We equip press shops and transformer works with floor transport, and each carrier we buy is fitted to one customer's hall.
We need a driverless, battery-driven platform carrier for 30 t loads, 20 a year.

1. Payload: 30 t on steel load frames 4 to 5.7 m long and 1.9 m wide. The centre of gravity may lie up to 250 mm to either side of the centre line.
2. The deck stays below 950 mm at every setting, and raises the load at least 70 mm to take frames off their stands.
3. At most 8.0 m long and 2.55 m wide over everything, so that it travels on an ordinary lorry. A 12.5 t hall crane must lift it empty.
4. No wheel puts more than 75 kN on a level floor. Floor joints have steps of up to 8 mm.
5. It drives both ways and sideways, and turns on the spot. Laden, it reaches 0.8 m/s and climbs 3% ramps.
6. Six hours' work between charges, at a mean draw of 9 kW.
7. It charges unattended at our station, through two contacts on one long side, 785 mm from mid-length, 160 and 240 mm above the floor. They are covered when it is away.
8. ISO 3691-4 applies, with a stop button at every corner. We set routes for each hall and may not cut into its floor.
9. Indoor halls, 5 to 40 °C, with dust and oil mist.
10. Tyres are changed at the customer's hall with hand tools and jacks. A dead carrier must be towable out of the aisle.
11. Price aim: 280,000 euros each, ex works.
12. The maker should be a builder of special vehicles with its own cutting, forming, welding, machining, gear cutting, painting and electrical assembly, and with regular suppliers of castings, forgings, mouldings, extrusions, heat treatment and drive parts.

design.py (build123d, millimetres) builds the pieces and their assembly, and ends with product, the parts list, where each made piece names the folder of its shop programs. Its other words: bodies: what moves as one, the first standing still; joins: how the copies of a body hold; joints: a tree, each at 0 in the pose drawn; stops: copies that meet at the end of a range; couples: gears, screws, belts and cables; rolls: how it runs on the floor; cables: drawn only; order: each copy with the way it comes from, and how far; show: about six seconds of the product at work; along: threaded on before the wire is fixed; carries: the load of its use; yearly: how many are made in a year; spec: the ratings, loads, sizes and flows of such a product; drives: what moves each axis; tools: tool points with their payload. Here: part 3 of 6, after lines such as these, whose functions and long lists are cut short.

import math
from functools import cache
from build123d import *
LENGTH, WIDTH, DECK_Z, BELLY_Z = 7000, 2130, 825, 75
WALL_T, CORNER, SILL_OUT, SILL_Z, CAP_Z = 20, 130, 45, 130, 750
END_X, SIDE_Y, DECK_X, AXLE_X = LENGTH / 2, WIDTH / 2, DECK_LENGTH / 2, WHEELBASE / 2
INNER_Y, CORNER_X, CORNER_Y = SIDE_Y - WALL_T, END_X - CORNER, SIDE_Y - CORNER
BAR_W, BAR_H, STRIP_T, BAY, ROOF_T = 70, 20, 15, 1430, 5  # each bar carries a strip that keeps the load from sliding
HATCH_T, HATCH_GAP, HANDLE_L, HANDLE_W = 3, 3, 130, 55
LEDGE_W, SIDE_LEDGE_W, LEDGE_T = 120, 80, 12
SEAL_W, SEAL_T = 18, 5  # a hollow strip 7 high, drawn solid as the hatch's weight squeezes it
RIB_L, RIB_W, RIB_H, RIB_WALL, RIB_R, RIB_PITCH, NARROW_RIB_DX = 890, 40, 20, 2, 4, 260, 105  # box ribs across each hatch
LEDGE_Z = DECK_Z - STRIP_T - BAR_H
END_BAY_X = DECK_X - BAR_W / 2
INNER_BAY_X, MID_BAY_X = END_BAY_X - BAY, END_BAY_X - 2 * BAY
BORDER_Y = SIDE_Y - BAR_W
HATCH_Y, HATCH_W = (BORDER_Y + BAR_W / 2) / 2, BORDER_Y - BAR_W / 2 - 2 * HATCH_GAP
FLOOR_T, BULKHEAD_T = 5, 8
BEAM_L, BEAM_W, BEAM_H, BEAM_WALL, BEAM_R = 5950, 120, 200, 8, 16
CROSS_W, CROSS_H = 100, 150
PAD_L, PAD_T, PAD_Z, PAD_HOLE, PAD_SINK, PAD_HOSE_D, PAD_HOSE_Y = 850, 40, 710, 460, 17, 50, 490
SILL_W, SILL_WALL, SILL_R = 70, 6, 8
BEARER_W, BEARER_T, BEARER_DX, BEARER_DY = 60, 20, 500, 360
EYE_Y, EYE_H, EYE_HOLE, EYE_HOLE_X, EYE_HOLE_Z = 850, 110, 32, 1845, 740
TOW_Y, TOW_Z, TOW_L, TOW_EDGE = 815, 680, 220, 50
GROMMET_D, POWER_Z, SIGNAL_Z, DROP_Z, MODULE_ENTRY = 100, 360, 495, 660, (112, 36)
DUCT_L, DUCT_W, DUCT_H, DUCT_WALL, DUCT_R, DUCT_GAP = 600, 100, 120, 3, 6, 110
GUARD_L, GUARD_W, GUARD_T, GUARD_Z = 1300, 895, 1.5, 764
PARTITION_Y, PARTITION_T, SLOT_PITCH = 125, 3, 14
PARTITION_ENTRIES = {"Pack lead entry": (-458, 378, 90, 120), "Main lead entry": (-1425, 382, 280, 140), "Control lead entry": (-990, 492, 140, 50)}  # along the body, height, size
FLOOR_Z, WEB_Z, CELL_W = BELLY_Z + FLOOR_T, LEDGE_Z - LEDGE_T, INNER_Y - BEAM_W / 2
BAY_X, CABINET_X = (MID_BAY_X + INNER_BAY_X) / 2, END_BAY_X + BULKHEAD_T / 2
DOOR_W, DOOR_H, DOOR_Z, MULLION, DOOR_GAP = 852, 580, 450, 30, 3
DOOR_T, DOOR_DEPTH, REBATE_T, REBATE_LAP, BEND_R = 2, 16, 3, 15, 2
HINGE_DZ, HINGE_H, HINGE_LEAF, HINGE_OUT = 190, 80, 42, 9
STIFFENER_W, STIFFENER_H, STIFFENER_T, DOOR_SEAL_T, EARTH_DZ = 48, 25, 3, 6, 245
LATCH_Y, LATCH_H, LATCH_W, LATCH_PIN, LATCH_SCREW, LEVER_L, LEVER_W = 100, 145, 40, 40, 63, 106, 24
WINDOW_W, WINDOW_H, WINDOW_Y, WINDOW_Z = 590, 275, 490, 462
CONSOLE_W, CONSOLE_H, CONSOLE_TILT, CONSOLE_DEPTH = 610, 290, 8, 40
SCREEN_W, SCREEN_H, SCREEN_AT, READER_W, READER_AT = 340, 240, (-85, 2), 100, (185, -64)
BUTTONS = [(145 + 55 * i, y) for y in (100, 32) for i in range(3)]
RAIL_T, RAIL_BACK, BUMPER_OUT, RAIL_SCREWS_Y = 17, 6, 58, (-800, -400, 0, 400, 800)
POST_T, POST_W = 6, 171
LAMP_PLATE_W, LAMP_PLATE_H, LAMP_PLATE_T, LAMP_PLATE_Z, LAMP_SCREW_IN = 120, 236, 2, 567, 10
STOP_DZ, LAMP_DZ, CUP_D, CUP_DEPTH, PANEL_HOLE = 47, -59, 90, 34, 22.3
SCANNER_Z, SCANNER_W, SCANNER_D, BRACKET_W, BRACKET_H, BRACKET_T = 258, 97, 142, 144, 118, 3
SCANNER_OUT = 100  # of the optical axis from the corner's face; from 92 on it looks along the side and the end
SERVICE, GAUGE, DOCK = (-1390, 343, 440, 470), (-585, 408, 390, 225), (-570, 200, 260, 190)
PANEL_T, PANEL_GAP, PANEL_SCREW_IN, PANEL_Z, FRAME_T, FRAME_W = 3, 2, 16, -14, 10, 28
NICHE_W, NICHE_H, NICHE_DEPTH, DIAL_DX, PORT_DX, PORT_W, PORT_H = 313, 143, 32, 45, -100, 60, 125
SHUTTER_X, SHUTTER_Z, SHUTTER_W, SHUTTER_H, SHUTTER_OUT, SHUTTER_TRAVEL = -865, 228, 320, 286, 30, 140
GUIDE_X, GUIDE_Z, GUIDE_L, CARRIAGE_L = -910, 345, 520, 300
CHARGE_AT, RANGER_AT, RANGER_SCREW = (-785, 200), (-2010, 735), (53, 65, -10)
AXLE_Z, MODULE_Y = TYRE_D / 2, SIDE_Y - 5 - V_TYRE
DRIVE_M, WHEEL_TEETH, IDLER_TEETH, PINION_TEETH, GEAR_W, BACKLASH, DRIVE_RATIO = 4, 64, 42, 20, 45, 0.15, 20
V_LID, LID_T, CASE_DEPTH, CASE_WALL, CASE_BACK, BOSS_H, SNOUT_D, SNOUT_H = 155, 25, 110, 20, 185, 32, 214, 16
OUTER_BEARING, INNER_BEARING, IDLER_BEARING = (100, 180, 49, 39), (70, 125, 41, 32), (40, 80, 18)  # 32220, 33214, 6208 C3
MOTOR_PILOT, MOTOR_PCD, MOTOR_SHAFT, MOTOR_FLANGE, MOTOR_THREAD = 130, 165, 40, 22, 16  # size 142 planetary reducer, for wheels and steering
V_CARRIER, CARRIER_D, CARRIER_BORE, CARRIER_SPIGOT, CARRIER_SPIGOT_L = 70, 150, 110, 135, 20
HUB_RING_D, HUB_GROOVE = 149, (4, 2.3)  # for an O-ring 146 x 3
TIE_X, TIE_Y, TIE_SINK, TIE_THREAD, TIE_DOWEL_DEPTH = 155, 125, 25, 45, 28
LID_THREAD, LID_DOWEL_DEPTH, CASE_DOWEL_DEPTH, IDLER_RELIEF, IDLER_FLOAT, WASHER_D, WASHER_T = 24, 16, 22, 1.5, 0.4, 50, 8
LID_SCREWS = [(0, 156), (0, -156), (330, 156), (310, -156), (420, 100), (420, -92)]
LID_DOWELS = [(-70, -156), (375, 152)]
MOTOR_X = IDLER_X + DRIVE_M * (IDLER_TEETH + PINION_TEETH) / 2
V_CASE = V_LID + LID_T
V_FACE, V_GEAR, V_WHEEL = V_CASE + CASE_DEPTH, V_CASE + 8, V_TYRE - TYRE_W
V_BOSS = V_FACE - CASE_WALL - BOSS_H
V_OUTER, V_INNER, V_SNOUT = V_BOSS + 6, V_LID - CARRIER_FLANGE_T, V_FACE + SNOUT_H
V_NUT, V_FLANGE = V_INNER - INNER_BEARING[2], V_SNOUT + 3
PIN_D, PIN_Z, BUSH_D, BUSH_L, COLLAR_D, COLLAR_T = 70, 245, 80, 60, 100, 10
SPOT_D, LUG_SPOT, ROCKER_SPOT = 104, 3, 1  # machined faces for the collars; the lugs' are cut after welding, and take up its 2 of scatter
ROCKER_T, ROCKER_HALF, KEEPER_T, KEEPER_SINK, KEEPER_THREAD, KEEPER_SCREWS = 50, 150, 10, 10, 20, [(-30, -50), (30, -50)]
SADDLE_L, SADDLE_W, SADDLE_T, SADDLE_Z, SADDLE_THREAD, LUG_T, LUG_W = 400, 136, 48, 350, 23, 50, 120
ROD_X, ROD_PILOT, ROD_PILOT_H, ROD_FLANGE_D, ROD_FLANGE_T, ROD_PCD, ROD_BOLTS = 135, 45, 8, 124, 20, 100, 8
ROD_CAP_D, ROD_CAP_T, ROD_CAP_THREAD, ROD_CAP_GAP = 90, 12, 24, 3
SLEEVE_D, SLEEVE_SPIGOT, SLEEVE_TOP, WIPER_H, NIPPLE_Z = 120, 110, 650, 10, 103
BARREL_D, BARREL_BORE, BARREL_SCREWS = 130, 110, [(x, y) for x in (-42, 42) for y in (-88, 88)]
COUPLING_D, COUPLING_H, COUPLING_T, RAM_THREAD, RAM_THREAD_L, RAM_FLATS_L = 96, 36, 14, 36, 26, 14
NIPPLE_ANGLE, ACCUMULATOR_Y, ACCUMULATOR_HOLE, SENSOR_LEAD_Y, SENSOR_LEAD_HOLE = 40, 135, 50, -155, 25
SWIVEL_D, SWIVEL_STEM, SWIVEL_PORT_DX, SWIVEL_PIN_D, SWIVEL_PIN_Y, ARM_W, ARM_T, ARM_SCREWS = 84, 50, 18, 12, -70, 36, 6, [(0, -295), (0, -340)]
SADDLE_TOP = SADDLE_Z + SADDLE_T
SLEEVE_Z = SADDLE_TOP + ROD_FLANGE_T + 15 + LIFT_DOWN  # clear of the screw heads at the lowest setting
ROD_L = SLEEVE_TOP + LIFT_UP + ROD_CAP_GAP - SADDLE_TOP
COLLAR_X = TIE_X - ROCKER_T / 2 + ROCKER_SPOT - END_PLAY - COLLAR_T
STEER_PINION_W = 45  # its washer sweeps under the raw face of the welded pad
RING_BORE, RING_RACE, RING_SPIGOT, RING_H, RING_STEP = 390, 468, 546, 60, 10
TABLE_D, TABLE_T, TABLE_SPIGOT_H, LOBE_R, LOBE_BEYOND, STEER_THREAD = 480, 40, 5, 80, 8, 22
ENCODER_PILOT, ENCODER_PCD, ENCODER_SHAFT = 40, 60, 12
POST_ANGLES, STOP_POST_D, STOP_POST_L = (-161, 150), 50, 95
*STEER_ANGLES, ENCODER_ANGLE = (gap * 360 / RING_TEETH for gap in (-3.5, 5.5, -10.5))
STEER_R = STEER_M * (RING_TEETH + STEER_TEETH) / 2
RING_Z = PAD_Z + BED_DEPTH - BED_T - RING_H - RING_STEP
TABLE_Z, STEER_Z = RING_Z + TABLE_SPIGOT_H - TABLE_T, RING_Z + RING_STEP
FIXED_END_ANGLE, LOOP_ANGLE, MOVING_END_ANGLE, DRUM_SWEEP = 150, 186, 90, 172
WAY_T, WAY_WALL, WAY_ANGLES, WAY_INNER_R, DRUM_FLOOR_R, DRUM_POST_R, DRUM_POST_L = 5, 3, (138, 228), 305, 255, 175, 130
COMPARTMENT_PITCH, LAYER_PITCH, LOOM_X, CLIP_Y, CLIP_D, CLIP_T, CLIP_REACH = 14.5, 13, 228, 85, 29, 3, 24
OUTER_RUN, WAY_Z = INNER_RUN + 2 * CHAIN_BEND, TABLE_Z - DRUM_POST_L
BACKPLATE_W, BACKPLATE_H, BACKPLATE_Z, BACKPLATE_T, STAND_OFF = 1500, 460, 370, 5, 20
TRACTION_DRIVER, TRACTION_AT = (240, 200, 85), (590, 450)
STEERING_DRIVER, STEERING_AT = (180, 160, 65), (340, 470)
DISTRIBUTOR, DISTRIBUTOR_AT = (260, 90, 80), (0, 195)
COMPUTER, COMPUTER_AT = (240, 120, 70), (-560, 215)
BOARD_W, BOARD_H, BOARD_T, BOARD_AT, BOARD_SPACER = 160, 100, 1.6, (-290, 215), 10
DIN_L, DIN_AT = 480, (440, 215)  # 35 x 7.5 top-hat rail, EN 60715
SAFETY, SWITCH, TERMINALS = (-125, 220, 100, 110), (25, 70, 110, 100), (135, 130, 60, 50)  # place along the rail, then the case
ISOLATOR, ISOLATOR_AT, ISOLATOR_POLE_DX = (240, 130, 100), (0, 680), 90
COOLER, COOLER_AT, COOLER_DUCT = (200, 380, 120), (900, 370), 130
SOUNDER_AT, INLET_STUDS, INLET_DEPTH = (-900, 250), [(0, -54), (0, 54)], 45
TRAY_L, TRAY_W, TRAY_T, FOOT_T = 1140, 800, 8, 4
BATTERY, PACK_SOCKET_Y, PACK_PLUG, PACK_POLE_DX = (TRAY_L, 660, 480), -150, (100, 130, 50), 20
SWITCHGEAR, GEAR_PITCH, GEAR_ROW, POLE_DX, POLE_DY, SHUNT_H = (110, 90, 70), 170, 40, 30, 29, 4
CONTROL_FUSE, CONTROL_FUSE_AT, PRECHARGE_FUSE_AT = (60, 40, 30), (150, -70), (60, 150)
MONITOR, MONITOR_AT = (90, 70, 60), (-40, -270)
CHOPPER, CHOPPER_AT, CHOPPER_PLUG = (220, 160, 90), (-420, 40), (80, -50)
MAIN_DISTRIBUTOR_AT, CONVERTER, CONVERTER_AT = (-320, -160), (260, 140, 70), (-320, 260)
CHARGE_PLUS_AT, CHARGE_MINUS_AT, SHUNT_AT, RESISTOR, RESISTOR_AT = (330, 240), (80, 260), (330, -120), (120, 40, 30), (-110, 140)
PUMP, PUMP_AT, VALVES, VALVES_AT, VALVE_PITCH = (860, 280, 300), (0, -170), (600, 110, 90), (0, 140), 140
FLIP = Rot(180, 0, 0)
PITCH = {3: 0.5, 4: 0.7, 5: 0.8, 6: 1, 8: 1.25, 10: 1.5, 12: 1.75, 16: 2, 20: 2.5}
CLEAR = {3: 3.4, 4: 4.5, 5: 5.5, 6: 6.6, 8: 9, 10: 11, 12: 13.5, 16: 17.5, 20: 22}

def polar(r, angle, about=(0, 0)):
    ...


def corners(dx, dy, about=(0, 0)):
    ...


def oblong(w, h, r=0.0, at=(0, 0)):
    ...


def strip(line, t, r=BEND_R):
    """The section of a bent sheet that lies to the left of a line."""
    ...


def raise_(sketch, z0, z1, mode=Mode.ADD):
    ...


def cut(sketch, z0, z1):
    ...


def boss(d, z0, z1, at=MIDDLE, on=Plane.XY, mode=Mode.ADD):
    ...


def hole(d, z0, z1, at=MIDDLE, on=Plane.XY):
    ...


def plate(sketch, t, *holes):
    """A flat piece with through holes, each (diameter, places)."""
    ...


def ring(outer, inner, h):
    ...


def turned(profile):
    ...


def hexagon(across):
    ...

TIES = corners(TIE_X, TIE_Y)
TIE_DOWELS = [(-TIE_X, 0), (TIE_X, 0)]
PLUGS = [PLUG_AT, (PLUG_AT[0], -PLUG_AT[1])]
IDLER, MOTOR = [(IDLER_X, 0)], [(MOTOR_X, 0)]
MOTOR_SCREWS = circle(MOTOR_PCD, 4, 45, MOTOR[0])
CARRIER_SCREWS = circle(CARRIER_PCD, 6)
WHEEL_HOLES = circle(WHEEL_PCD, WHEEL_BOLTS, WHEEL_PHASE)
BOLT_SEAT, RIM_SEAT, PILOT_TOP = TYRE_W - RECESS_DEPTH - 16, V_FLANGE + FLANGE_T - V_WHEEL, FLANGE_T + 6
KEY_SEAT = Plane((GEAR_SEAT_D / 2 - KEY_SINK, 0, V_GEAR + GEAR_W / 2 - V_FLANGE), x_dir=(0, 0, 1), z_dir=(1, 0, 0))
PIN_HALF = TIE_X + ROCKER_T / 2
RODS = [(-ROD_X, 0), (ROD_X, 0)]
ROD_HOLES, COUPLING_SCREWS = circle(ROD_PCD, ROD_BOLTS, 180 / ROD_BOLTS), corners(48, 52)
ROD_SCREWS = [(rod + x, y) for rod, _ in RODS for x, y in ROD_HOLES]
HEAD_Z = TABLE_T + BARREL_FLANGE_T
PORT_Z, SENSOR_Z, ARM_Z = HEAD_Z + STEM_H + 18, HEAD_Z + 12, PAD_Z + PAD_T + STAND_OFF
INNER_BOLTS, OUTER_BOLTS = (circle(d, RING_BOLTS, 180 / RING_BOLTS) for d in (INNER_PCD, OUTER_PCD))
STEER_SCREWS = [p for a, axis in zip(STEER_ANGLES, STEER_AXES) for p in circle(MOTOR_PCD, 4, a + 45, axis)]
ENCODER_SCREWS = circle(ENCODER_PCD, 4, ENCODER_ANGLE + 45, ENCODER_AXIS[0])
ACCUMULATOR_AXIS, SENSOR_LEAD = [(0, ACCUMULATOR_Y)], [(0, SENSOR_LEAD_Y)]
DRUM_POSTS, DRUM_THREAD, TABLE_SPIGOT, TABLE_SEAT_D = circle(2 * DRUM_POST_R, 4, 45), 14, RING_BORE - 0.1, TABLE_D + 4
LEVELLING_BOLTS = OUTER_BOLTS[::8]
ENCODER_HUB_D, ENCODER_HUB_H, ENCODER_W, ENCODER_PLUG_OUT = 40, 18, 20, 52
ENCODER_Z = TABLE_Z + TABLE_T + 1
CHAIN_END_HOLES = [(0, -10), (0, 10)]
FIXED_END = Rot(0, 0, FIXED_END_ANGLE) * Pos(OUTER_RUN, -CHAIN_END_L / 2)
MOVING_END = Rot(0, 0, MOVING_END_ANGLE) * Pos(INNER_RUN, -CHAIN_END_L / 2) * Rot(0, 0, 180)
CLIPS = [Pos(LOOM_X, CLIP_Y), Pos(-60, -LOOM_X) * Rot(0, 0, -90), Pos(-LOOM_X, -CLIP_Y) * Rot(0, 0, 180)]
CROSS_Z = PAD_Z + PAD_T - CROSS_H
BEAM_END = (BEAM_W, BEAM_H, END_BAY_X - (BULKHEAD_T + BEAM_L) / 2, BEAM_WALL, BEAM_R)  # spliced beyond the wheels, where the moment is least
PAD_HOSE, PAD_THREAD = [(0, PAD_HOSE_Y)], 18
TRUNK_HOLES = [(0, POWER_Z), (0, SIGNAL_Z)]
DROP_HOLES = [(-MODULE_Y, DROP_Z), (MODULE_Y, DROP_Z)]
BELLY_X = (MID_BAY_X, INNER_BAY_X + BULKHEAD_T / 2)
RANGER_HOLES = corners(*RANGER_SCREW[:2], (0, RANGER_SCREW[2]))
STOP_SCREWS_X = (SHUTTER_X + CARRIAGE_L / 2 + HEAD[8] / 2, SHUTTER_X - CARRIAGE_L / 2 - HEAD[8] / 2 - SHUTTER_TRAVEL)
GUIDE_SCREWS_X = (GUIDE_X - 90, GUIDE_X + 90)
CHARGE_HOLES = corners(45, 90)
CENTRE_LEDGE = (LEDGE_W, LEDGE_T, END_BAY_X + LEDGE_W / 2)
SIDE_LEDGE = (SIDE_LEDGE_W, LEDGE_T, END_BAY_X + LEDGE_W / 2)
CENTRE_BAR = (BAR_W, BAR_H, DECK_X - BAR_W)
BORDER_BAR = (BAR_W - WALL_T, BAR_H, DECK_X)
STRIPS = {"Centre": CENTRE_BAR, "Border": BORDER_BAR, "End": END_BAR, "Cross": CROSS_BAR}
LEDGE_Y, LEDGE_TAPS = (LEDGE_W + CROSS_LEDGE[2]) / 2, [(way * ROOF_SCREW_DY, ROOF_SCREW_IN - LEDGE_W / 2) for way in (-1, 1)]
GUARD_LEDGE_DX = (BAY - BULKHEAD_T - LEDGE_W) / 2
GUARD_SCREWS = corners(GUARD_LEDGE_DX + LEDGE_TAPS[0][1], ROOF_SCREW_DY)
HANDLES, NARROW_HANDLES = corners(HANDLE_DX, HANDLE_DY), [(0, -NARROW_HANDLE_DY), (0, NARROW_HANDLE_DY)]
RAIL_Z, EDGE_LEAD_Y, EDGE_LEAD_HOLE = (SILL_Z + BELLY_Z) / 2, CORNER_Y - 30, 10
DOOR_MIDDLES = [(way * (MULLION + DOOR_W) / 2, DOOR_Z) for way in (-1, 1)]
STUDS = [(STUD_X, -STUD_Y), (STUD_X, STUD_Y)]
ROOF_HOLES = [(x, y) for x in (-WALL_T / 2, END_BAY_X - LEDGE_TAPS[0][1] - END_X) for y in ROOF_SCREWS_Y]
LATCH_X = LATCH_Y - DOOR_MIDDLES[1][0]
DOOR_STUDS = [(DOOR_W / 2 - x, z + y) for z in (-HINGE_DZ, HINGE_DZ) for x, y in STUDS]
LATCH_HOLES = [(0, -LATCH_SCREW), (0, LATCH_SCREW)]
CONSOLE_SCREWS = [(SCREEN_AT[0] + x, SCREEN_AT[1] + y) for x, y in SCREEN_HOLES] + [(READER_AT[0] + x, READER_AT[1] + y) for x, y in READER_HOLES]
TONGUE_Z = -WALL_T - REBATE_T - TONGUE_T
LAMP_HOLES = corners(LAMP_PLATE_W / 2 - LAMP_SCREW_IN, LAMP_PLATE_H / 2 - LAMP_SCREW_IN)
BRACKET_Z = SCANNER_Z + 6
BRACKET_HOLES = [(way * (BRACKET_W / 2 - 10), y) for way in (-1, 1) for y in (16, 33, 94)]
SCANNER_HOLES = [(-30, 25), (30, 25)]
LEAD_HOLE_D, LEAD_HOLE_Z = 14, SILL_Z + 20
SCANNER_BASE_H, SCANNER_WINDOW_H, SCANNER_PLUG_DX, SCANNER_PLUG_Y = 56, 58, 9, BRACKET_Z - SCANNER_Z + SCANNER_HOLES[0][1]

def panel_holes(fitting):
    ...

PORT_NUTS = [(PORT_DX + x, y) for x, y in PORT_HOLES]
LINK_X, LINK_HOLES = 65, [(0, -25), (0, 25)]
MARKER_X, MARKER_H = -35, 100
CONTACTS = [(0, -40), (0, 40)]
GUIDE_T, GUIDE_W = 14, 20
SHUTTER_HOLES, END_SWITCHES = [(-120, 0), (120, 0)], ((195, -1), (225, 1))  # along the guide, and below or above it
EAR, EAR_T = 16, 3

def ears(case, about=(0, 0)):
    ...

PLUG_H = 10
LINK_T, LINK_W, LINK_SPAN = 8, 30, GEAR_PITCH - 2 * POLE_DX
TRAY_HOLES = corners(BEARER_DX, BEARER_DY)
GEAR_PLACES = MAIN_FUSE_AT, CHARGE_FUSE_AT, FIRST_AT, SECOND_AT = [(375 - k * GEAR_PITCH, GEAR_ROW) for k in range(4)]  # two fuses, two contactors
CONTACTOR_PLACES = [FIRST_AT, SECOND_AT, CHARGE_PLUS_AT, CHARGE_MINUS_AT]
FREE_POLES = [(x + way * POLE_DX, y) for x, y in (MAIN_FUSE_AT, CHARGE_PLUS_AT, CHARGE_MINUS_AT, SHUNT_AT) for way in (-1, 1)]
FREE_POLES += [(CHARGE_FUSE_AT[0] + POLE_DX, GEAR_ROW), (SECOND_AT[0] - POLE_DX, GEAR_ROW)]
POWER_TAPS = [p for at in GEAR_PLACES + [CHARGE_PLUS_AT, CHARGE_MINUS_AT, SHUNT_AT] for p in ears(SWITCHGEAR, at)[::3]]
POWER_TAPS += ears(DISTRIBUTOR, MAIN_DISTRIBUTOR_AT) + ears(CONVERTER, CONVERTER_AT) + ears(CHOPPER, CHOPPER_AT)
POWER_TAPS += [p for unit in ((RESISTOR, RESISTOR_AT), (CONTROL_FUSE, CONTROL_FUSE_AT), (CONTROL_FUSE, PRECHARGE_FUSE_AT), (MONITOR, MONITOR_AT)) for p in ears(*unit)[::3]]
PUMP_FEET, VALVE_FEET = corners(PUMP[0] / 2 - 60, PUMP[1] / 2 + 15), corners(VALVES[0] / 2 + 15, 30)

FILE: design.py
PUMP_TAPS = [(at[0] + x, at[1] + y) for at, feet in ((PUMP_AT, PUMP_FEET), (VALVES_AT, VALVE_FEET)) for x, y in feet]


def make_power_tray():
    return plate(oblong(TRAY_L, TRAY_W, 15), TRAY_T, (CLEAR[12], TRAY_HOLES), (5, POWER_TAPS))


def make_pump_tray():
    return plate(oblong(TRAY_L, TRAY_W, 15), TRAY_T, (CLEAR[12], TRAY_HOLES), (8, PUMP_TAPS))


def make_battery():
    """Its management plug faces the main beams, toward -y, and so does its socket, on top under the hatch; it lifts out by four eyes."""
    length, w, h = BATTERY
    with BuildPart() as part:
        raise_(oblong(length, TRAY_W, 15), 0, TRAY_T)
        raise_(oblong(length, w, 15), 0, h)
        raise_(oblong(length + 12, w + 12, 20), h - 40, h - 30)
        raise_(oblong(200, 2 * PLUG_H, at=(0, -w / 2)), 200, 420)
        raise_(oblong(PACK_PLUG[0], 70, at=(0, PACK_SOCKET_Y + 35)), h, h + PACK_PLUG[2])
        cut(oblong(PACK_PLUG[0] - 20, 40, at=(0, PACK_SOCKET_Y + 20)), h + 8, h + PACK_PLUG[2] - 8)
        for at in corners(length / 2 - 150, w / 2 - 40):
            raise_(oblong(60, 10, at=at), h, h + 55)
        hole(26, -w / 2, w / 2, [(way * (length / 2 - 150), h + 27) for way in (-1, 1)], Plane.XZ)
        hole(CLEAR[12], 0, TRAY_T, TRAY_HOLES)
    return part.part


def make_pack_plug():
    """Drawn by its handle, it parts both poles of its pack; y = 0 is the socket's mouth."""
    w, length, h = PACK_PLUG
    with BuildPart() as part:
        raise_(oblong(w, length, 4, (0, -length / 2)), 2, h - 2)
        raise_(oblong(w - 20, 38, at=(0, 19)), 8, h - 8)
        extrude(Plane.XZ.offset(length / 2) * (oblong(w, 100, 12, (0, h)) - oblong(w - 20, 40, 6, (0, h + 18)) - oblong(w, 50, at=(0, 20))), 8, both=True)
    return part.part


def make_power_pack():
    """Tank, pump block and motor in a row."""
    length, w, h = PUMP
    with BuildPart() as part:
        raise_(oblong(length, w + 60, 10), 0, FOOT_T)
        raise_(oblong(380, w, 20, (190 - length / 2, 0)), 0, h)
        boss(60, h, h + 45, [(120 - length / 2, 0)])
        raise_(oblong(150, 180, 5, (25, 0)), 0, 240)
        boss(170, 100, length / 2 - 20, [(0, 130)], Plane.YZ)
        raise_(oblong(90, 70, 5, (300, 0)), 200, 240)
        hole(CLEAR[8], 0, FOOT_T, PUMP_FEET)
    return part.part


VALVE_X = [(k - 1.5) * VALVE_PITCH for k in range(4)]


def make_valve_bank():
    """Four sections, each with lift and lower seat valves and two cylinder ports; at rest the rod's side is open to the tank."""
    length, w, h = VALVES
    with BuildPart() as part:
        raise_(oblong(length + 60, w, 5), 0, FOOT_T)
        raise_(oblong(length, w, 3), 0, h)
        boss(36, -w / 2, -w / 2 - 60, [(x + dx, 30) for x in VALVE_X for dx in (-40, 40)], Plane.XZ)
        hole(CLEAR[8], 0, FOOT_T, VALVE_FEET)
    return part.part

DRIVER_PLACES = [[(way * at[0], at[1]) for way in (-1, 1)] for at in (TRACTION_AT, STEERING_AT)]
BACKPLATE_SCREWS = corners(BACKPLATE_W / 2 - 20, BACKPLATE_H / 2 - 20, (0, BACKPLATE_Z)) + [(x, 300) for x in (-180, 180)]
DIN_HOLES = [(-220, 0), (220, 0)]
BOARD_HOLES = corners(BOARD_W / 2 - 5, BOARD_H / 2 - 5)
BOARD_PLUGS = {"supply": (-55, 38), "safety": (-15, 38), "power enable": (35, 38), **{f"driver {k + 1}": (22 * k - 54, -38) for k in range(4)}, "lamp 1": (32, -38), "lamp 2": (54, -38)}
DEVICE_TAPS = [p for case, places in zip((TRACTION_DRIVER, STEERING_DRIVER), DRIVER_PLACES) for at in places for p in ears(case, at)]
DEVICE_TAPS += ears(DISTRIBUTOR, DISTRIBUTOR_AT) + ears(COMPUTER, COMPUTER_AT) + [(DIN_AT[0] + x, DIN_AT[1]) for x, y in DIN_HOLES]
BOARD_TAPS = [(BOARD_AT[0] + x, BOARD_AT[1] + y) for x, y in BOARD_HOLES]
ISOLATOR_TAPS = ears(ISOLATOR, ISOLATOR_AT)


def make_backplate():
    """Its tab carries the isolator in the front cabinet."""
    with BuildPart() as part:
        raise_(oblong(BACKPLATE_W, BACKPLATE_H, 8, (0, BACKPLATE_Z)), 0, BACKPLATE_T)
        raise_(oblong(ISOLATOR[0] + 60, ISOLATOR[1] + 70, 8, (0, ISOLATOR_AT[1] - 25)), 0, BACKPLATE_T)
        for d, at in ((CLEAR[8], BACKPLATE_SCREWS), (5, DEVICE_TAPS + ISOLATOR_TAPS), (3, BOARD_TAPS)):
            hole(d, 0, BACKPLATE_T, at)
        cut(oblong(140, 270, 20, (0, (POWER_Z + SIGNAL_Z) / 2)), 0, BACKPLATE_T)
    return part.part


def make_spacer():
    return ring(20, 9, STAND_OFF)


def make_din_rail():
    with BuildPart() as part:
        extrude(Plane.YZ * strip([(-17.5, 6.5), (-13.5, 6.5), (-13.5, 0), (13.5, 0), (13.5, 6.5), (17.5, 6.5)], 1, 0.5), DIN_L / 2, both=True)
        hole(CLEAR[5], 0, 1, DIN_HOLES)
    return part.part


def rail_unit(unit):
    """A case whose sprung foot clips round the lips of the rail."""
    _, w, h, depth = unit
    with BuildPart() as part:
        raise_(oblong(w, h, 3), 4, depth)
        cut(oblong(w, 33), 4, 7.5)
        cut(oblong(w, 35), 6.5, 7.5)
        raise_(oblong(w - 10, 50, 2), depth, depth + PLUG_H)
    return part.part


def make_safety_controller():
    return rail_unit(SAFETY)


def make_network_switch():
    return rail_unit(SWITCH)


def make_terminal_strip():
    return rail_unit(TERMINALS)


def make_stop_board():
    return plate(oblong(BOARD_W, BOARD_H), BOARD_T, (3.2, BOARD_HOLES))


def make_board_spacer():
    with BuildPart() as part:
        raise_(hexagon(5.5), 0, BOARD_SPACER)
        boss(3, -6, 0)
        hole(3, BOARD_SPACER - 7, BOARD_SPACER)
    return part.part


COOLER_HOLES = corners(COOLER[0] / 2 - 15, COOLER[1] / 2 - 15)
COOLER_SCREWS = [(COOLER_AT[0] + x, COOLER_AT[1] + y) for x, y in COOLER_HOLES]
COOLER_DUCTS = [(COOLER_AT[0], COOLER_AT[1] + y) for y in (-90, 90)]


def make_cooler():
    w, h, depth = COOLER
    with BuildPart() as part:
        raise_(oblong(w, h, 8), 0, depth)
        hole(COOLER_DUCT - 10, 0, 25, [(0, y - COOLER_AT[1]) for x, y in COOLER_DUCTS])
        hole(6, 0, 14, COOLER_HOLES)
        for k in range(-7, 8):
            cut(oblong(w - 50, 10, at=(0, 22 * k)), depth - 8, depth)
    return part.part


def grommet(d, t, wall, closed=False):
    """For a hole d in a plate t thick: a flange behind, a lip that snaps through in front."""
    bore, flange = 0 if closed else d - 2 * wall, d + 2 * wall + 2
    return turned([(bore, -wall), (flange, -wall), (flange, 0), (d, 0), (d, t), (d + wall, t), (d - 2, t + wall), (bore, t + wall)])


def make_grommet():
    return grommet(GROMMET_D, BULKHEAD_T, 6)


def make_hose_grommet():
    return grommet(PAD_HOSE_D, PAD_T, 6)


def make_antenna_grommet():
    return grommet(LEAD_HOLE_D, POST_T, 2.5)


# Where the copies stand
def on(frames, *spots):
    return [frame * spot for frame in frames for spot in spots]


def at(points, z=0.0, turn=Rot(0, 0, 0)):
    return [Pos(x, y, z) * turn for x, y in points]


def up(z):
    return Pos(0, 0, z)


def lengths(size, z, *ys):
    """Two lengths of a bar, end to end along the body."""
    return at([(way * size[2] / 2, y) for y in ys for way in SIGNS], z)


def facing(origin, way):
    """Upright axes: z the way it faces, y up."""
    return Plane(origin, x_dir=(-way[1], way[0], 0), z_dir=(*way, 0)).location


ACROSS, ABOUT, MIRRORED = Rot(0, 0, 90), Rot(0, 0, 180), Rot(0, 180, 0)
SIGNS = (-1, 1)
HALVES = [ABOUT, Rot(0, 0, 0)]
ENDS = [facing((way * END_X, 0, 0), (way, 0)) for way in SIGNS]
CABINETS = [facing((way * CABINET_X, 0, 0), (way, 0)) for way in SIGNS]
BACKPLATES = on(CABINETS, up(STAND_OFF + BACKPLATE_T))
RIGHT, LEFT = (facing((0, way * SIDE_Y, 0), (0, way)) for way in SIGNS)
POSTS = on(HALVES, *[facing((END_X - CORNER / 2, way * (SIDE_Y - CORNER / 2), 0), (1, way)) for way in SIGNS])
ANTENNA_POSTS, SCANNER_POSTS = POSTS[::2], POSTS[1::2]
LAMP_PLATES = on(POSTS, Pos(0, LAMP_PLATE_Z, -LAMP_PLATE_T))
CUPS = on(LAMP_PLATES, Pos(0, STOP_DZ, -CUP_DEPTH))
BRACKETS = on(SCANNER_POSTS, Pos(0, BRACKET_Z))
DOORS = on(ENDS, Pos(*DOOR_MIDDLES[0]) * ABOUT, Pos(*DOOR_MIDDLES[1]))
HINGES = on(DOORS, *at([(DOOR_W / 2, -HINGE_DZ), (DOOR_W / 2, HINGE_DZ)]))
DOOR_EARTHS, WALL_EARTHS = (on(DOORS, Pos(DOOR_W / 2 + x, EARTH_DZ, -z) * FLIP) for x, z in ((-60, DOOR_T), (40, WALL_T)))
LATCHES = on(DOORS, Pos(LATCH_X, 0))
CONSOLE = ENDS[1] * Pos(-WINDOW_Y, WINDOW_Z, -DOOR_T) * Rot(-CONSOLE_TILT, 0, 0) * up(-CONSOLE_DEPTH)
RAILS = on(ENDS, Pos(0, RAIL_Z, SILL_OUT))
SERVICE_PANELS = [RIGHT * Pos(*SERVICE[:2], PANEL_Z), LEFT * Pos(-SERVICE[0], SERVICE[1], PANEL_Z)]
GAUGE_PANEL, DOCK_PANEL = RIGHT * Pos(*GAUGE[:2], PANEL_Z), LEFT * Pos(-DOCK[0], DOCK[1], PANEL_Z)
NICHE = GAUGE_PANEL * up(-NICHE_DEPTH)
RANGER, CHARGER, GUIDE = (LEFT * Pos(-x, z) for x, z in (RANGER_AT, CHARGE_AT, (GUIDE_X, GUIDE_Z)))
CARRIAGE = LEFT * Pos(-SHUTTER_X, GUIDE_Z)
MARKER_OUT = 65 * math.sin(math.radians(22.5)) + DOOR_T * math.cos(math.radians(22.5))
ONTO_SILL = Rot(-90, 0, 0)
HATCH_Z, CELL_Y = LEDGE_Z + SEAL_T, (INNER_Y + BEAM_W / 2) / 2
BAYS_X = [-END_BAY_X, -INNER_BAY_X, -MID_BAY_X, MID_BAY_X, INNER_BAY_X, END_BAY_X]
HATCHES = [Pos(x, way * HATCH_Y, HATCH_Z) for x in (-BAY_X - BAY, -BAY_X, BAY_X, BAY_X + BAY) for way in SIGNS]
NARROW_HATCHES = [Pos(0, way * HATCH_Y, HATCH_Z) for way in SIGNS]
CELLS = [Pos(x * BAY_X, y * CELL_Y, FLOOR_Z + BEARER_T) for x in SIGNS for y in SIGNS]
PUMP_TRAY, POWER_TRAY = on(CELLS[:2], up(TRAY_T))
BATTERIES = [CELLS[2] * ABOUT, CELLS[3]]
GEAR_TOP = SWITCHGEAR[2] + PLUG_H
LINKS = [POWER_TRAY * Pos(x - GEAR_PITCH / 2, y, GEAR_TOP) for x, y in (CHARGE_FUSE_AT, FIRST_AT)]
LINK_ENDS, POLE_TOPS = on(LINKS, *at([(-LINK_SPAN / 2, 0), (LINK_SPAN / 2, 0)], LINK_T)), on([POWER_TRAY], *at(FREE_POLES, GEAR_TOP))
BOARDS = on(BACKPLATES, Pos(*BOARD_AT))
DIN_RAILS = on(BACKPLATES, Pos(*DIN_AT))
WEBS = [facing((x - BULKHEAD_T / 2, 0, 0), (1, 0)) for x in BAYS_X[1:5]]
END_WEBS = on(CABINETS, up(-BULKHEAD_T))
POWER_WAY, SIGNAL_WAY = at(TRUNK_HOLES)
FRONT_POWER_WAYS = on([facing((-CABINET_X, 0, 0), (1, 0)), WEBS[0]], POWER_WAY)
GUARD = Pos(-BAY_X, LEDGE_Y, GUARD_Z)
PARTITION = facing((0, PARTITION_Y, 0), (0, -1)) * up(-PARTITION_T)
SOUNDERS = on(END_WEBS, Pos(*SOUNDER_AT) * FLIP)
INLET = NICHE * Pos(PORT_DX, 0, -4)
PACK_PLUGS = on(BATTERIES, Pos(0, PACK_SOCKET_Y, BATTERY[2]))

MODULES = [Pos(x * AXLE_X, y * MODULE_Y) * HALVES[x < 0] for x in SIGNS for y in SIGNS]  # the cabinet lies toward each one's -x
PADS = [Pos(x * AXLE_X, y * MODULE_Y) * HALVES[y < 0] for x in SIGNS for y in SIGNS]  # the side wall lies toward each one's -y
UNITS = on(MODULES, *[turn * facing((0, 0, AXLE_Z), (0, -1)) for turn in HALVES[::-1]])
TABLES = on(MODULES, up(TABLE_Z))
WAYS = on(MODULES, up(WAY_Z))
CHAIN_ENDS, LOOM_CLIPS = on(WAYS, FIXED_END, MOVING_END), on(WAYS, *on([up(-WAY_T)], *CLIPS))
NIPPLE_WAY = polar(1, NIPPLE_ANGLE - 90)  # past the drum's end
PIVOT = facing((0, 0, PIN_Z), (1, 0))
PIVOTS, PIVOT_SIDES = on(MODULES, PIVOT), on(MODULES, PIVOT, ABOUT * PIVOT)
SLEEVES = on(MODULES, *at(RODS))
STEERS = on(MODULES, *[Rot(0, 0, a) * Pos(STEER_R, 0) for a in STEER_ANGLES])
STEER_MOTORS = [steer * up(TABLE_Z) * HALVES[u % 2] for u, steer in enumerate(STEERS)]  # the plugs of a pair face each other
ENCODERS = on(MODULES, Rot(0, 0, ENCODER_ANGLE) * Pos(STEER_R, 0))
DRIVES = on(UNITS, Pos(MOTOR_X, 0))
PINION_ENDS = on(DRIVES, up(V_GEAR + GEAR_W))
STEER_ENDS = on(STEERS, up(STEER_Z + STEER_PINION_W))
IDLER_SEATS = on(UNITS, *at(IDLER, V_CASE - IDLER_BEARING[2]), *at(IDLER, V_BOSS))
ROD_TOP = SADDLE_TOP + ROD_L
ANTENNAS = [[(0, 26)], [(-4, 40), (34, 40)]]  # along the corner and out from it, front and rear

PLACES = {
    # Frame
    "Belly plate": on(HALVES, Pos(sum(BELLY_X) / 2, 0, BELLY_Z)),
    "Middle belly plate": [up(BELLY_Z)],
    "Main beam": [up(FLOOR_Z), up(WEB_Z - BEAM_H)],
    "Beam end": on(HALVES, *[Pos((BEAM_L + BEAM_END[2]) / 2, 0, z) for z in (FLOOR_Z, WEB_Z - BEAM_H)]),
    "Middle bulkhead": WEBS[1:3],
    "Bay bulkhead": WEBS[::3],
    "End bulkhead": END_WEBS,
    "Cross beam": on(PADS, *at([(x * (PAD_L + CROSS_W) / 2, MODULE_Y - CELL_Y) for x in SIGNS], CROSS_Z, ACROSS)),
    "Module pad": on(PADS, up(PAD_Z)),
    "Stop post": on(MODULES, *at([polar(STEER_R, a) for a in POST_ANGLES], PAD_Z - STOP_POST_L)),
    "Lifting eye": [Pos(x * EYE_HOLE_X, y * EYE_Y, EYE_HOLE_Z) * facing((0, 0, 0), (0, -x)) * up(-WALL_T / 2) for x in SIGNS for y in SIGNS],
    "Tow eye": on(HALVES, Pos(CABINET_X + TOW_L - TOW_EDGE, -TOW_Y, TOW_Z + WALL_T) * FLIP, Pos(CABINET_X + TOW_L - TOW_EDGE, TOW_Y, TOW_Z)),
    "Partition": [PARTITION],
    "Duct": [Pos(x * (BAY_X + BAY) + way * (DUCT_L + DUCT_GAP) / 2, 0, z) for z in (FLOOR_Z + BEAM_H, WEB_Z - BEAM_H - DUCT_H) for x in SIGNS for way in SIGNS],
    "Bearer": on(CELLS, *at([(-BEARER_DX, 0), (BEARER_DX, 0)], -BEARER_T, ACROSS)),
    "Right side plate": [RIGHT * MIRRORED],
    "Left side plate": [LEFT * up(-WALL_T)],
    "Right middle plate": [RIGHT * up(-WALL_T)],
    "Left middle plate": [LEFT * MIRRORED],
    "Rear side plate": [RIGHT * up(-WALL_T), LEFT * MIRRORED],
    "Service frame": on(SERVICE_PANELS, up(-FRAME_T)),
    "Gauge frame": [GAUGE_PANEL * up(-FRAME_T)],
    "Dock frame": [DOCK_PANEL * up(-FRAME_T)],
    "Centre ledge": lengths(CENTRE_LEDGE, WEB_Z, 0),
    "Side ledge": lengths(SIDE_LEDGE, WEB_Z, *[y * (INNER_Y - SIDE_LEDGE_W / 2) for y in SIGNS]),
    "Cross ledge": at([(x, y * LEDGE_Y) for x in BAYS_X[1:5] for y in SIGNS], WEB_Z, ACROSS),
    "End ledge": on(HALVES, *at([(END_BAY_X, y * LEDGE_Y) for y in SIGNS], WEB_Z, ACROSS)),
    "Guard ledge": [GUARD * Pos(way * GUARD_LEDGE_DX, 0, -LEDGE_T) * Rot(0, 0, -90 * way) for way in SIGNS],
    "Centre bar": lengths(CENTRE_BAR, LEDGE_Z, 0),
    "Border bar": lengths(BORDER_BAR, LEDGE_Z, *[y * (BORDER_Y + INNER_Y) / 2 for y in SIGNS]),
    "End bar": at([(x * END_BAY_X, 0) for x in SIGNS], LEDGE_Z, ACROSS),
    "Cross bar": at([(x, y * HATCH_Y) for x in BAYS_X[1:5] for y in SIGNS], LEDGE_Z, ACROSS),
    "Cabinet floor": on(HALVES, Pos(END_X, 0, BELLY_Z)),
    "Sill": on(HALVES, Pos(END_X + SILL_OUT - SILL_W / 2, 0, FLOOR_Z) * ACROSS),
    "Corner foot": on(HALVES, Pos(CORNER_X, -CORNER_Y, SILL_Z) * FLIP, Pos(CORNER_X, CORNER_Y, FLOOR_Z)),
    "End wall": on(ENDS, up(-WALL_T)),
    "Door rebate": on(ENDS, up(-WALL_T - REBATE_T)),
    "Scanner corner": on(SCANNER_POSTS, up(-POST_T)),
    "Antenna corner": on(ANTENNA_POSTS, up(-POST_T)),
    "Corner cap": on(HALVES, Pos(CORNER_X, -CORNER_Y, LEDGE_Z) * FLIP, Pos(CORNER_X, CORNER_Y, CAP_Z)),
    # Steering
    "Ring gear": on(MODULES, up(STEER_Z)),
    "Inner ring": on(MODULES, up(RING_Z)),
    "Levelling washer": on(PADS, *at(LEVELLING_BOLTS, STEER_Z + RING_H)),
    "Ring bed": on(PADS, up(PAD_Z)),
    "Pad screw": on(MODULES, *at(OUTER_BOLTS, PAD_Z + PAD_T - PAD_SINK)),
    "Ring screw": on(MODULES, *at(INNER_BOLTS, RING_Z + RING_H)),
    "Turntable": TABLES,
    "Table grommet": on(TABLES, *at(SENSOR_LEAD)),
    "Steering gearmotor": STEER_MOTORS,
    "Steering output": on(STEERS, up(TABLE_Z)),
    "Steering motor screw": on(TABLES, *at(STEER_SCREWS, -MOTOR_FLANGE, FLIP)),
    "Steering pinion": on(STEERS, up(STEER_Z)),
    "Steering washer": STEER_ENDS,
    "Steering pinion screw": on(STEER_ENDS, up(WASHER_T)),
    "Steering encoder": on(ENCODERS, up(TABLE_Z)),
    "Encoder shaft": on(ENCODERS, up(TABLE_Z)),
    "Encoder screw": on(TABLES, *at(ENCODER_SCREWS, TABLE_T)),
    "Encoder pinion": on(ENCODERS, up(ENCODER_Z)),
    "Encoder set screw": on(ENCODERS, Pos(ENCODER_SHAFT / 2 + 15, 0, ENCODER_Z + ENCODER_HUB_H / 2) * Rot(0, 90, 0)),
    # Cable ways
    "Drum post": on(TABLES, *at(DRUM_POSTS, 0, FLIP)),
    "Drum floor": on(WAYS, up(-WAY_T)),
    "Cable drum": on(WAYS, Rot(0, 0, MOVING_END_ANGLE)),
    "Drum screw": on(WAYS, *at(DRUM_POSTS, -WAY_T, FLIP)),
    "Cable floor": on(WAYS, up(-WAY_T)),
    "Cable fence": on(WAYS, Rot(0, 0, FIXED_END_ANGLE)),
    "Chain end": CHAIN_ENDS,
    "Chain end screw": on(CHAIN_ENDS, *at(CHAIN_END_HOLES, -WAY_T, FLIP)),
    "Loom clip": LOOM_CLIPS,
    "Clip screw": on(LOOM_CLIPS, Pos(-CLIP_REACH, 0, -CLIP_T) * FLIP),
    "Hose grommet": on(PADS, *at(PAD_HOSE, PAD_Z)),
    # Suspension
    "Guide sleeve": on(SLEEVES, up(SLEEVE_Z) * Rot(0, 0, NIPPLE_ANGLE)),
    "Guide bush": on(SLEEVES, up(SLEEVE_Z + WIPER_H), up(SLEEVE_TOP - BUSH_L - 1)),
    "Sleeve nipple": on(SLEEVES, facing((0, 0, SLEEVE_Z + NIPPLE_Z), NIPPLE_WAY) * up(SLEEVE_D / 2)),
    "Rod wiper": on(SLEEVES, up(SLEEVE_Z + 1)),
    "Cylinder barrel": TABLES,
    "Cylinder ram": on(MODULES, up(SADDLE_TOP + COUPLING_H)),
    "Cylinder screw": on(TABLES, *at(BARREL_SCREWS, HEAD_Z)),
    "Swivel housing": on(PADS, up(TABLE_Z)),
    "Arm spacer": on(PADS, *at(ARM_SCREWS, PAD_Z + PAD_T)),
    "Torque arm": on(PADS, up(ARM_Z)),
    "Arm screw": on(PADS, *at(ARM_SCREWS, ARM_Z + ARM_T)),
    "Accumulator": on(TABLES, *at(ACCUMULATOR_AXIS, TABLE_T)),
    "Ram coupling": on(MODULES, up(SADDLE_TOP)),
    "Coupling screw": on(MODULES, *at(COUPLING_SCREWS, SADDLE_TOP + COUPLING_T)),
    "Saddle": on(MODULES, up(SADDLE_Z)),
    "Saddle lug": on(PIVOT_SIDES, up(COLLAR_X + LUG_SPOT - LUG_T)),
    "Guide rod": on(SLEEVES, up(SADDLE_TOP)),
    "Rod screw": on(MODULES, *at(ROD_SCREWS, SADDLE_TOP + ROD_FLANGE_T)),
    "Rod cap": on(SLEEVES, up(ROD_TOP)),
    "Rod cap screw": on(SLEEVES, up(ROD_TOP + ROD_CAP_T)),
    "Rocking bush": on(PIVOT_SIDES, up(COLLAR_X)),
    "Rocker plate": on(PIVOT_SIDES, up(PIN_HALF - ROCKER_T)),
    "Rocking pin": PIVOTS,
    "Keeper": on(PIVOTS, up(PIN_HALF)),
    "Keeper screw": on(PIVOTS, *at(KEEPER_SCREWS, PIN_HALF + KEEPER_T)),
    # Gear units and wheels
    "Gear case": on(UNITS, up(V_CASE)),
    "Gear lid": on(UNITS, up(V_LID)),
    "Lid dowel": on(UNITS, *at(LID_DOWELS, V_CASE - 20)),
    "Lid screw": on(UNITS, *at(LID_SCREWS, V_LID, FLIP)),
    "Tie dowel": on(UNITS, *at(TIE_DOWELS, V_LID - 26)),
    "Tie bolt": on(UNITS, *at(TIES, V_FACE - TIE_SINK)),
    "Oil plug": on(UNITS, *at(PLUGS, V_FACE)),
    "End cap": on(DRIVES, up(V_FACE - 12)),
    "Bearing carrier": on(UNITS, up(V_CARRIER)),
    "Carrier screw": on(UNITS, *at(CARRIER_SCREWS, V_INNER, FLIP)),
    "Hub cap": on(UNITS, up(V_CARRIER + 12) * FLIP),
    "Hub O ring": on(UNITS, up(V_LID + HUB_GROOVE[1] / 2)),
    "Hub seal": on(UNITS, up(V_SNOUT - 12)),
    "Outer cup": on(UNITS, up(V_OUTER)),
    "Outer cone": on(UNITS, up(V_OUTER)),
    "Inner cup": on(UNITS, up(V_INNER) * FLIP),
    "Inner cone": on(UNITS, up(V_INNER) * FLIP),
    "Wheel shaft": on(UNITS, up(V_FLANGE)),
    "Wheel key": on(UNITS, up(V_FLANGE) * KEY_SEAT.location),
    "Wheel gear": on(UNITS, up(V_GEAR)),
    "Gear spacer": on(UNITS, up(V_INNER)),
    "Locknut": on(UNITS, up(V_NUT - 12)),
    "Idler gear": on(UNITS, *at(IDLER, V_GEAR, Rot(0, 0, 180 / IDLER_TEETH))),
    "Idler inner ring": IDLER_SEATS,
    "Idler outer ring": IDLER_SEATS,
    "Drive gearmotor": on(DRIVES, up(V_LID)),
    "Drive output": on(DRIVES, up(V_LID)),
    "Drive motor screw": on(UNITS, *at(MOTOR_SCREWS, V_LID - MOTOR_FLANGE, FLIP)),
    "Drive pinion": on(DRIVES, up(V_GEAR)),
    "Pinion washer": PINION_ENDS,
    "Pinion screw": on(PINION_ENDS, up(WASHER_T)),
    "Rim": on(UNITS, up(V_WHEEL)),
    "Tyre band": on(UNITS, up(V_WHEEL)),
    "Tyre": on(UNITS, up(V_WHEEL)),
    "Wheel bolt": on(UNITS, *at(WHEEL_HOLES, V_WHEEL + BOLT_SEAT)),
    # Power and hydraulics
    "Grommet": on(WEBS[1:3], POWER_WAY, SIGNAL_WAY),
    "Power entry": on([WEBS[3], END_WEBS[1]], POWER_WAY),
    "Front power entry": FRONT_POWER_WAYS,
    "Front cabinet entry": [END_WEBS[0] * SIGNAL_WAY],
    "Front bay entry": [WEBS[0] * SIGNAL_WAY],
    "Rear bay entry": [WEBS[3] * SIGNAL_WAY],
    "Rear cabinet entry": [END_WEBS[1] * SIGNAL_WAY],
    "Module entry": on(END_WEBS, *at(DROP_HOLES)),
    **{name: [PARTITION * Pos(x, z)] for name, (x, z, w, h) in PARTITION_ENTRIES.items()},
    "Battery": BATTERIES,
    "Pack plug": PACK_PLUGS,
    "Pump tray": CELLS[:1],
    "Power tray": CELLS[1:2],
    "Tray screw": on(CELLS, *at(TRAY_HOLES, TRAY_T)),
    "Power pack": [PUMP_TRAY * Pos(*PUMP_AT)],
    "Valve bank": [PUMP_TRAY * Pos(*VALVES_AT)],
    "Pump screw": on([PUMP_TRAY], *at(PUMP_TAPS, FOOT_T)),
    "Main fuse": [POWER_TRAY * Pos(*MAIN_FUSE_AT)],
    "Charge fuse": [POWER_TRAY * Pos(*CHARGE_FUSE_AT)],
    "Isolator": [BACKPLATES[0] * Pos(*ISOLATOR_AT)],
    "Isolator screw": on(BACKPLATES[:1], *at(ISOLATOR_TAPS, EAR_T)),
    "Contactor": on([POWER_TRAY], *at(CONTACTOR_PLACES)),
    "Shunt": [POWER_TRAY * Pos(*SHUNT_AT)],
    "Bus link": LINKS,
    "Link screw": LINK_ENDS,
    "Pole screw": POLE_TOPS,
    "Pole cap": LINK_ENDS + POLE_TOPS,

    "Control fuse": [POWER_TRAY * Pos(*CONTROL_FUSE_AT)],
    "Precharge fuse": [POWER_TRAY * Pos(*PRECHARGE_FUSE_AT)],
    "Precharge resistor": [POWER_TRAY * Pos(*RESISTOR_AT)],
    "Insulation monitor": [POWER_TRAY * Pos(*MONITOR_AT)],
    "Converter": [POWER_TRAY * Pos(*CONVERTER_AT)],
    "Brake chopper": [POWER_TRAY * Pos(*CHOPPER_AT)],
    "Distributor": on(BACKPLATES, Pos(*DISTRIBUTOR_AT)) + [POWER_TRAY * Pos(*MAIN_DISTRIBUTOR_AT)],
    "Gear screw": on([POWER_TRAY], *at(POWER_TAPS, EAR_T)),
    "Power guard": [GUARD],
    "Guard screw": on([GUARD], *at(GUARD_SCREWS, GUARD_T)),
    # Cabinets
    "Backplate": on(CABINETS, up(STAND_OFF)),
    "Backplate spacer": on(CABINETS, *at(BACKPLATE_SCREWS)),
    "Backplate screw": on(BACKPLATES, *at(BACKPLATE_SCREWS)),
    "Traction driver": on(BACKPLATES, *at(DRIVER_PLACES[0])),
    "Steering driver": on(BACKPLATES, *at(DRIVER_PLACES[1])),
    "Computer": on(BACKPLATES, Pos(*COMPUTER_AT)),
    "Mounting rail": DIN_RAILS,
    "Device screw": on(BACKPLATES, *at(DEVICE_TAPS[:-2], EAR_T)),
    "Mounting screw": on(DIN_RAILS, *at(DIN_HOLES, 1)),
    "Safety controller": on(DIN_RAILS, Pos(SAFETY[0], 0)),
    "Network switch": on(DIN_RAILS, Pos(SWITCH[0], 0)),
    "Terminal strip": on(DIN_RAILS, Pos(TERMINALS[0], 0)),
    "Board spacer": on(BOARDS, *at(BOARD_HOLES)),
    "Stop board": on(BOARDS, up(BOARD_SPACER)),
    "Board screw": on(BOARDS, *at(BOARD_HOLES, BOARD_SPACER + BOARD_T)),
    "Cooler": on(END_WEBS, Pos(*COOLER_AT) * FLIP),
    "Cooler screw": on(CABINETS, *at(COOLER_SCREWS)),
    "Sounder": SOUNDERS,
    "Sounder nut": on(SOUNDERS, up(-BULKHEAD_T - 5)),
    "Roof": on(HALVES, Pos(END_X, 0, LEDGE_Z)),
    "Roof screw": on(HALVES, *at([(END_X + x, y) for x, y in ROOF_HOLES], LEDGE_Z + ROOF_T)),
    # Doors
    "Door": on(DOORS[:2] + DOORS[3:], FLIP),
    "Display door": [DOORS[2] * FLIP],
    "Door stiffener": on(DOORS, *at([(0, -HINGE_DZ), (0, HINGE_DZ)], -DOOR_T, FLIP)),
    "Door seal": on(DOORS, up(-WALL_T)),
    "Frame leaf": HINGES,
    "Door leaf": HINGES,
    "Hinge nut": on(HINGES, *at(STUDS, -WALL_T, FLIP)),
    "Door nut": on(DOORS, *at(DOOR_STUDS, -DOOR_T - STIFFENER_T, FLIP)),
    "Door earth stud": DOOR_EARTHS,
    "Door earth nut": on(DOOR_EARTHS, up(4)),
    "Wall earth stud": WALL_EARTHS,
    "Wall earth nut": on(WALL_EARTHS, up(4)),
    "Latch": LATCHES,
    "Latch barrel": on(LATCHES, Pos(0, LATCH_PIN)),
    "Latch tongue": on(LATCHES, Pos(0, LATCH_PIN, TONGUE_Z)),
    "Tongue screw": on(LATCHES, Pos(0, LATCH_PIN, TONGUE_Z) * FLIP),
    "Latch screw": on(LATCHES, *at(LATCH_HOLES, -DOOR_T, FLIP)),
    "Console": [CONSOLE],
    "Screen": [CONSOLE * Pos(*SCREEN_AT, DOOR_T)],
    "Reader": [CONSOLE * Pos(*READER_AT, DOOR_T)],
    "Console screw": on([CONSOLE], *at(CONSOLE_SCREWS, 0, FLIP)),
    "Button": on([CONSOLE], *at(BUTTONS, DOOR_T)),
    "Button nut": on([CONSOLE], *at(BUTTONS, -5)),
    # Corners and bumpers
    "Lamp plate": LAMP_PLATES,
    "Stop cup": CUPS,
    "Stop button": on(CUPS, up(3)),
    "Lamp": on(LAMP_PLATES, Pos(0, LAMP_DZ, LAMP_PLATE_T)),
    "Corner nut": on(LAMP_PLATES, Pos(0, STOP_DZ, -CUP_DEPTH - 5), Pos(0, LAMP_DZ, -5)),
    "Lamp plate screw": on(LAMP_PLATES, *at(LAMP_HOLES, LAMP_PLATE_T)),
    "Scanner bracket": BRACKETS,
    "Scanner": on(SCANNER_POSTS, Pos(0, SCANNER_Z, BRACKET_T)),
    "Scanner window": on(SCANNER_POSTS, Pos(0, SCANNER_Z + SCANNER_BASE_H, SCANNER_OUT) * ONTO_SILL),
    "Scanner screw": on(BRACKETS, *at(SCANNER_HOLES, 0, FLIP)),
    "Bracket screw": on(BRACKETS, *at(BRACKET_HOLES, BRACKET_T)),
    "Whip antenna": on(ANTENNA_POSTS[1:], *[Pos(x, SILL_Z, out) * ONTO_SILL for x, out in ANTENNAS[1]]),
    "Stub antenna": on(ANTENNA_POSTS[:1], *[Pos(x, SILL_Z, out) * ONTO_SILL for x, out in ANTENNAS[0]]),
    "Antenna grommet": on(ANTENNA_POSTS, Pos(0, LEAD_HOLE_Z, -POST_T)),
    "Lead bush": on(RAILS, Pos(EDGE_LEAD_Y, 0, -SILL_W)),
    "Bumper rail": RAILS,
    "Rail screw": on(RAILS, *at([(y, 0) for y in RAIL_SCREWS_Y], RAIL_BACK)),
    "Safety edge": RAILS,
    # Side fittings
    "Service panel": SERVICE_PANELS,
    "Gauge panel": [GAUGE_PANEL],
    "Dock panel": [DOCK_PANEL],
    "Panel screw": on(SERVICE_PANELS, *at(panel_holes(SERVICE), PANEL_T)) + on([GAUGE_PANEL], *at(panel_holes(GAUGE), PANEL_T)) + on([DOCK_PANEL], *at(panel_holes(DOCK), PANEL_T)),
    "Gauge niche": [NICHE],
    "Pressure gauge": [NICHE * Pos(DIAL_DX, 0, DOOR_T)],
    "Gauge pointer": [NICHE * Pos(DIAL_DX, 0, DOOR_T + 17) * Rot(0, 0, 215)],
    "Port cover": [NICHE * Pos(PORT_DX, 0, DOOR_T)],
    "Port nut": on([NICHE], *at(PORT_NUTS, 0, FLIP)),
    "Port screw": on([NICHE], *at(PORT_NUTS, DOOR_T + PANEL_T)),
    "Inlet stud": on([INLET], *at(INLET_STUDS, 4, FLIP)),
    "Service inlet": [INLET],
    "Inlet nut": on([INLET], *at(INLET_STUDS, -EAR_T, FLIP)),
    "Dock marker": [DOCK_PANEL * Pos(MARKER_X, 0, PANEL_T + MARKER_OUT) * Rot(0, 202.5, 0)],
    "Dock link": [DOCK_PANEL * Pos(LINK_X, 0, PANEL_T)],
    "Dock link screw": on([DOCK_PANEL * Pos(LINK_X, 0)], *at(LINK_HOLES, 0, FLIP)),
    "Ranger plate": [RANGER],
    "Range sensor": [RANGER * up(DOOR_T)],
    "Fitting nut": [NICHE * Pos(DIAL_DX, 0, -5), RANGER * up(-5)],
    "Ranger screw": on([RANGER], *at(RANGER_HOLES, DOOR_T)),
    "Charge plate": [CHARGER],
    "Charge contact": on([CHARGER], *at(CONTACTS, 8)),
    "Charge screw": on([CHARGER], *at(CHARGE_HOLES, 8)),
    "Shutter guide": [GUIDE],
    "Guide screw": on([LEFT], *at([(-x, GUIDE_Z) for x in GUIDE_SCREWS_X], GUIDE_T - 0.5)),
    "Shutter carriage": [CARRIAGE],
    "Shutter stop": on([LEFT], *at([(-x, GUIDE_Z) for x in STOP_SCREWS_X], GUIDE_T)),
    "Shutter": [LEFT * Pos(-SHUTTER_X, SHUTTER_Z, SHUTTER_OUT) * MIRRORED],
    "Shutter screw": on([CARRIAGE], *at(SHUTTER_HOLES, SHUTTER_OUT)),
    # Hatches
    "Hatch": HATCHES,
    "Narrow hatch": NARROW_HATCHES,
    "Hatch rib": on(HATCHES, *at([((k - 1.5) * RIB_PITCH, 0) for k in range(4)], -RIB_H, ACROSS)) + on(NARROW_HATCHES, *at([(-NARROW_RIB_DX, 0), (NARROW_RIB_DX, 0)], -RIB_H, ACROSS)),
    "Hatch seal": on(HATCHES, up(-SEAL_T)),
    "Narrow seal": on(NARROW_HATCHES, up(-SEAL_T)),
    "Hatch handle": on(HATCHES, *at(HANDLES, HATCH_T, ACROSS)) + on(NARROW_HATCHES, *at(NARROW_HANDLES, HATCH_T)),
}
PLACES.update({f"{kind} strip": on(PLACES[f"{kind} bar"], up(BAR_H)) for kind in STRIPS})

S235, S355, DC01, C45 = "mild steel S235", "structural steel S355", "steel DC01", "steel C45"
ALLOY, GEAR_STEEL, BRONZE, GALVANISED = "alloy steel 42CrMo4", "case-hardening steel 16MnCr5", "phosphor bronze", "galvanised steel DX51D"
WHITE, DARK, GREY, BLACK, SATIN = "#d6d7dc paint", "#2d2d2d paint", "#6e7072 paint", "#1c1c1c paint", "#b9babd paint"
SLEWING_RING = "sealed four-point slewing ring bearing 584 x 390 x 70, 96 teeth of module 6"
TYRE = "press-on polyurethane tyre 95 Shore A on a steel band 390 x 160 x 320, 7.5 t at 4 km/h"
DRIVE_MOTOR = "servo motor 96 V 3 kW 3000 rpm with 24 V brake 16 N m and its latching hand release, safety encoder and 20:1 planetary reducer"
STEERING_MOTOR = ("servo motor 96 V 1 kW 3000 rpm with 24 V brake and its latching hand release, safety encoder and 100:1 planetary reducer size 142 "
                  "on tapered rollers, 450 N m rated, 800 N m peak, 14 kN at 70 from the flange")
ENCODER = "geared limit switch with absolute encoder 24 V"
CYLINDER = "double-acting hydraulic cylinder 110 / 70 x 100, 21 MPa, with stroke sensor, twin swivel, hose-burst valve and port relief valve 16.5 MPa 120 l/min"
PACK = "lithium iron phosphate pack 96 V 365 Ah with fuse, protection, thermistors, a contactor in each pole, interlock loop and two-pole plug 320 A"
HINGE, LATCH = "cabinet butt hinge 80 x 84 with M6 studs and a stop at 110 degrees", "quarter-turn cabinet latch with folding lever and detent"
SCANNER, PRESSURE_GAUGE = "safety laser scanner 270 degrees 24 V 8 W, protective range 4 m, with Ethernet output of its ranges", "panel pressure gauge 100 mm, 25 MPa"
CHARGE_PLATE, SHUTTER_GUIDE = "two-pole charging contact plate 150 V 200 A", "linear actuator, a slide 20 x 520 with rack, geared motor 24 V 5 W and two end switches"


def made(material, finish, folder=None, **more):
    return {"folder": folder, "material": material, "finish": finish, **more}


def standard(name, finish=None):
    return {"bought": name, **({"finish": finish} if finish else {})}


def bought(name, finish, grams, threads=None, **more):
    return {"bought": name, "finish": finish, "grams": grams, **({"threads": threads} if threads else {}), **more}


def entry(what, *size):
    return bought(f"membrane cable entry with strain relief for a {' x '.join(map(str, size)) or GROMMET_D} hole, pierced for {what}", "black rubber",
                  round(math.prod(size) / 50) if size else 150, material="rubber EPDM")


def tap(d, point, z0, z1, pitch=None, male=False):
    return {"male": male, "d": d, "pitch": pitch or PITCH[d], "from": [*point, z0], "to": [*point, z1]}


BARREL = [tap(22, (0, 0), 0, -18, 1.5, True)]
POLES = [tap(8, (x, 0), GEAR_TOP, SWITCHGEAR[2] - 8) for x in (-POLE_DX, POLE_DX)]
EARTH_STUD, WELD_STUD = (bought(f"{kind} weld stud M6 x 10", "copper", 7, [tap(6, (0, 0), 4, 14, male=True)], material=S235) for kind in ("earthing", "collared"))
PANEL_NUT = bought("panel nut M22 x 1.5", "brass", 10, [tap(22, (0, 0), 0, 5, 1.5)])
SPACER = bought("steel spacer 20 x 9 x 20", "zinc steel", 39)
SEALING_CAP = bought("rubber-cased sealing cap 125 x 12", GREY, 150, material="rubber NBR")
PIECES = {
    # Frame
    "Belly plate": made(S355, DARK),
    "Middle belly plate": made(S355, DARK),
    "Main beam": made(S355, DARK),
    "Beam end": made(S355, DARK),
    "Middle bulkhead": made(S355, DARK, "bay_bulkhead"),
    "Bay bulkhead": made(S355, DARK),
    "End bulkhead": made(S355, DARK),
    "Cross beam": made(S355, DARK),
    "Module pad": made(S355, DARK),
    "Stop post": made(S355, DARK),
    "Lifting eye": made(S355, DARK),
    "Tow eye": made(S355, DARK),
    "Partition": made(S235, DARK),
    "Duct": made(S235, DARK),
    "Bearer": made(S235, DARK),
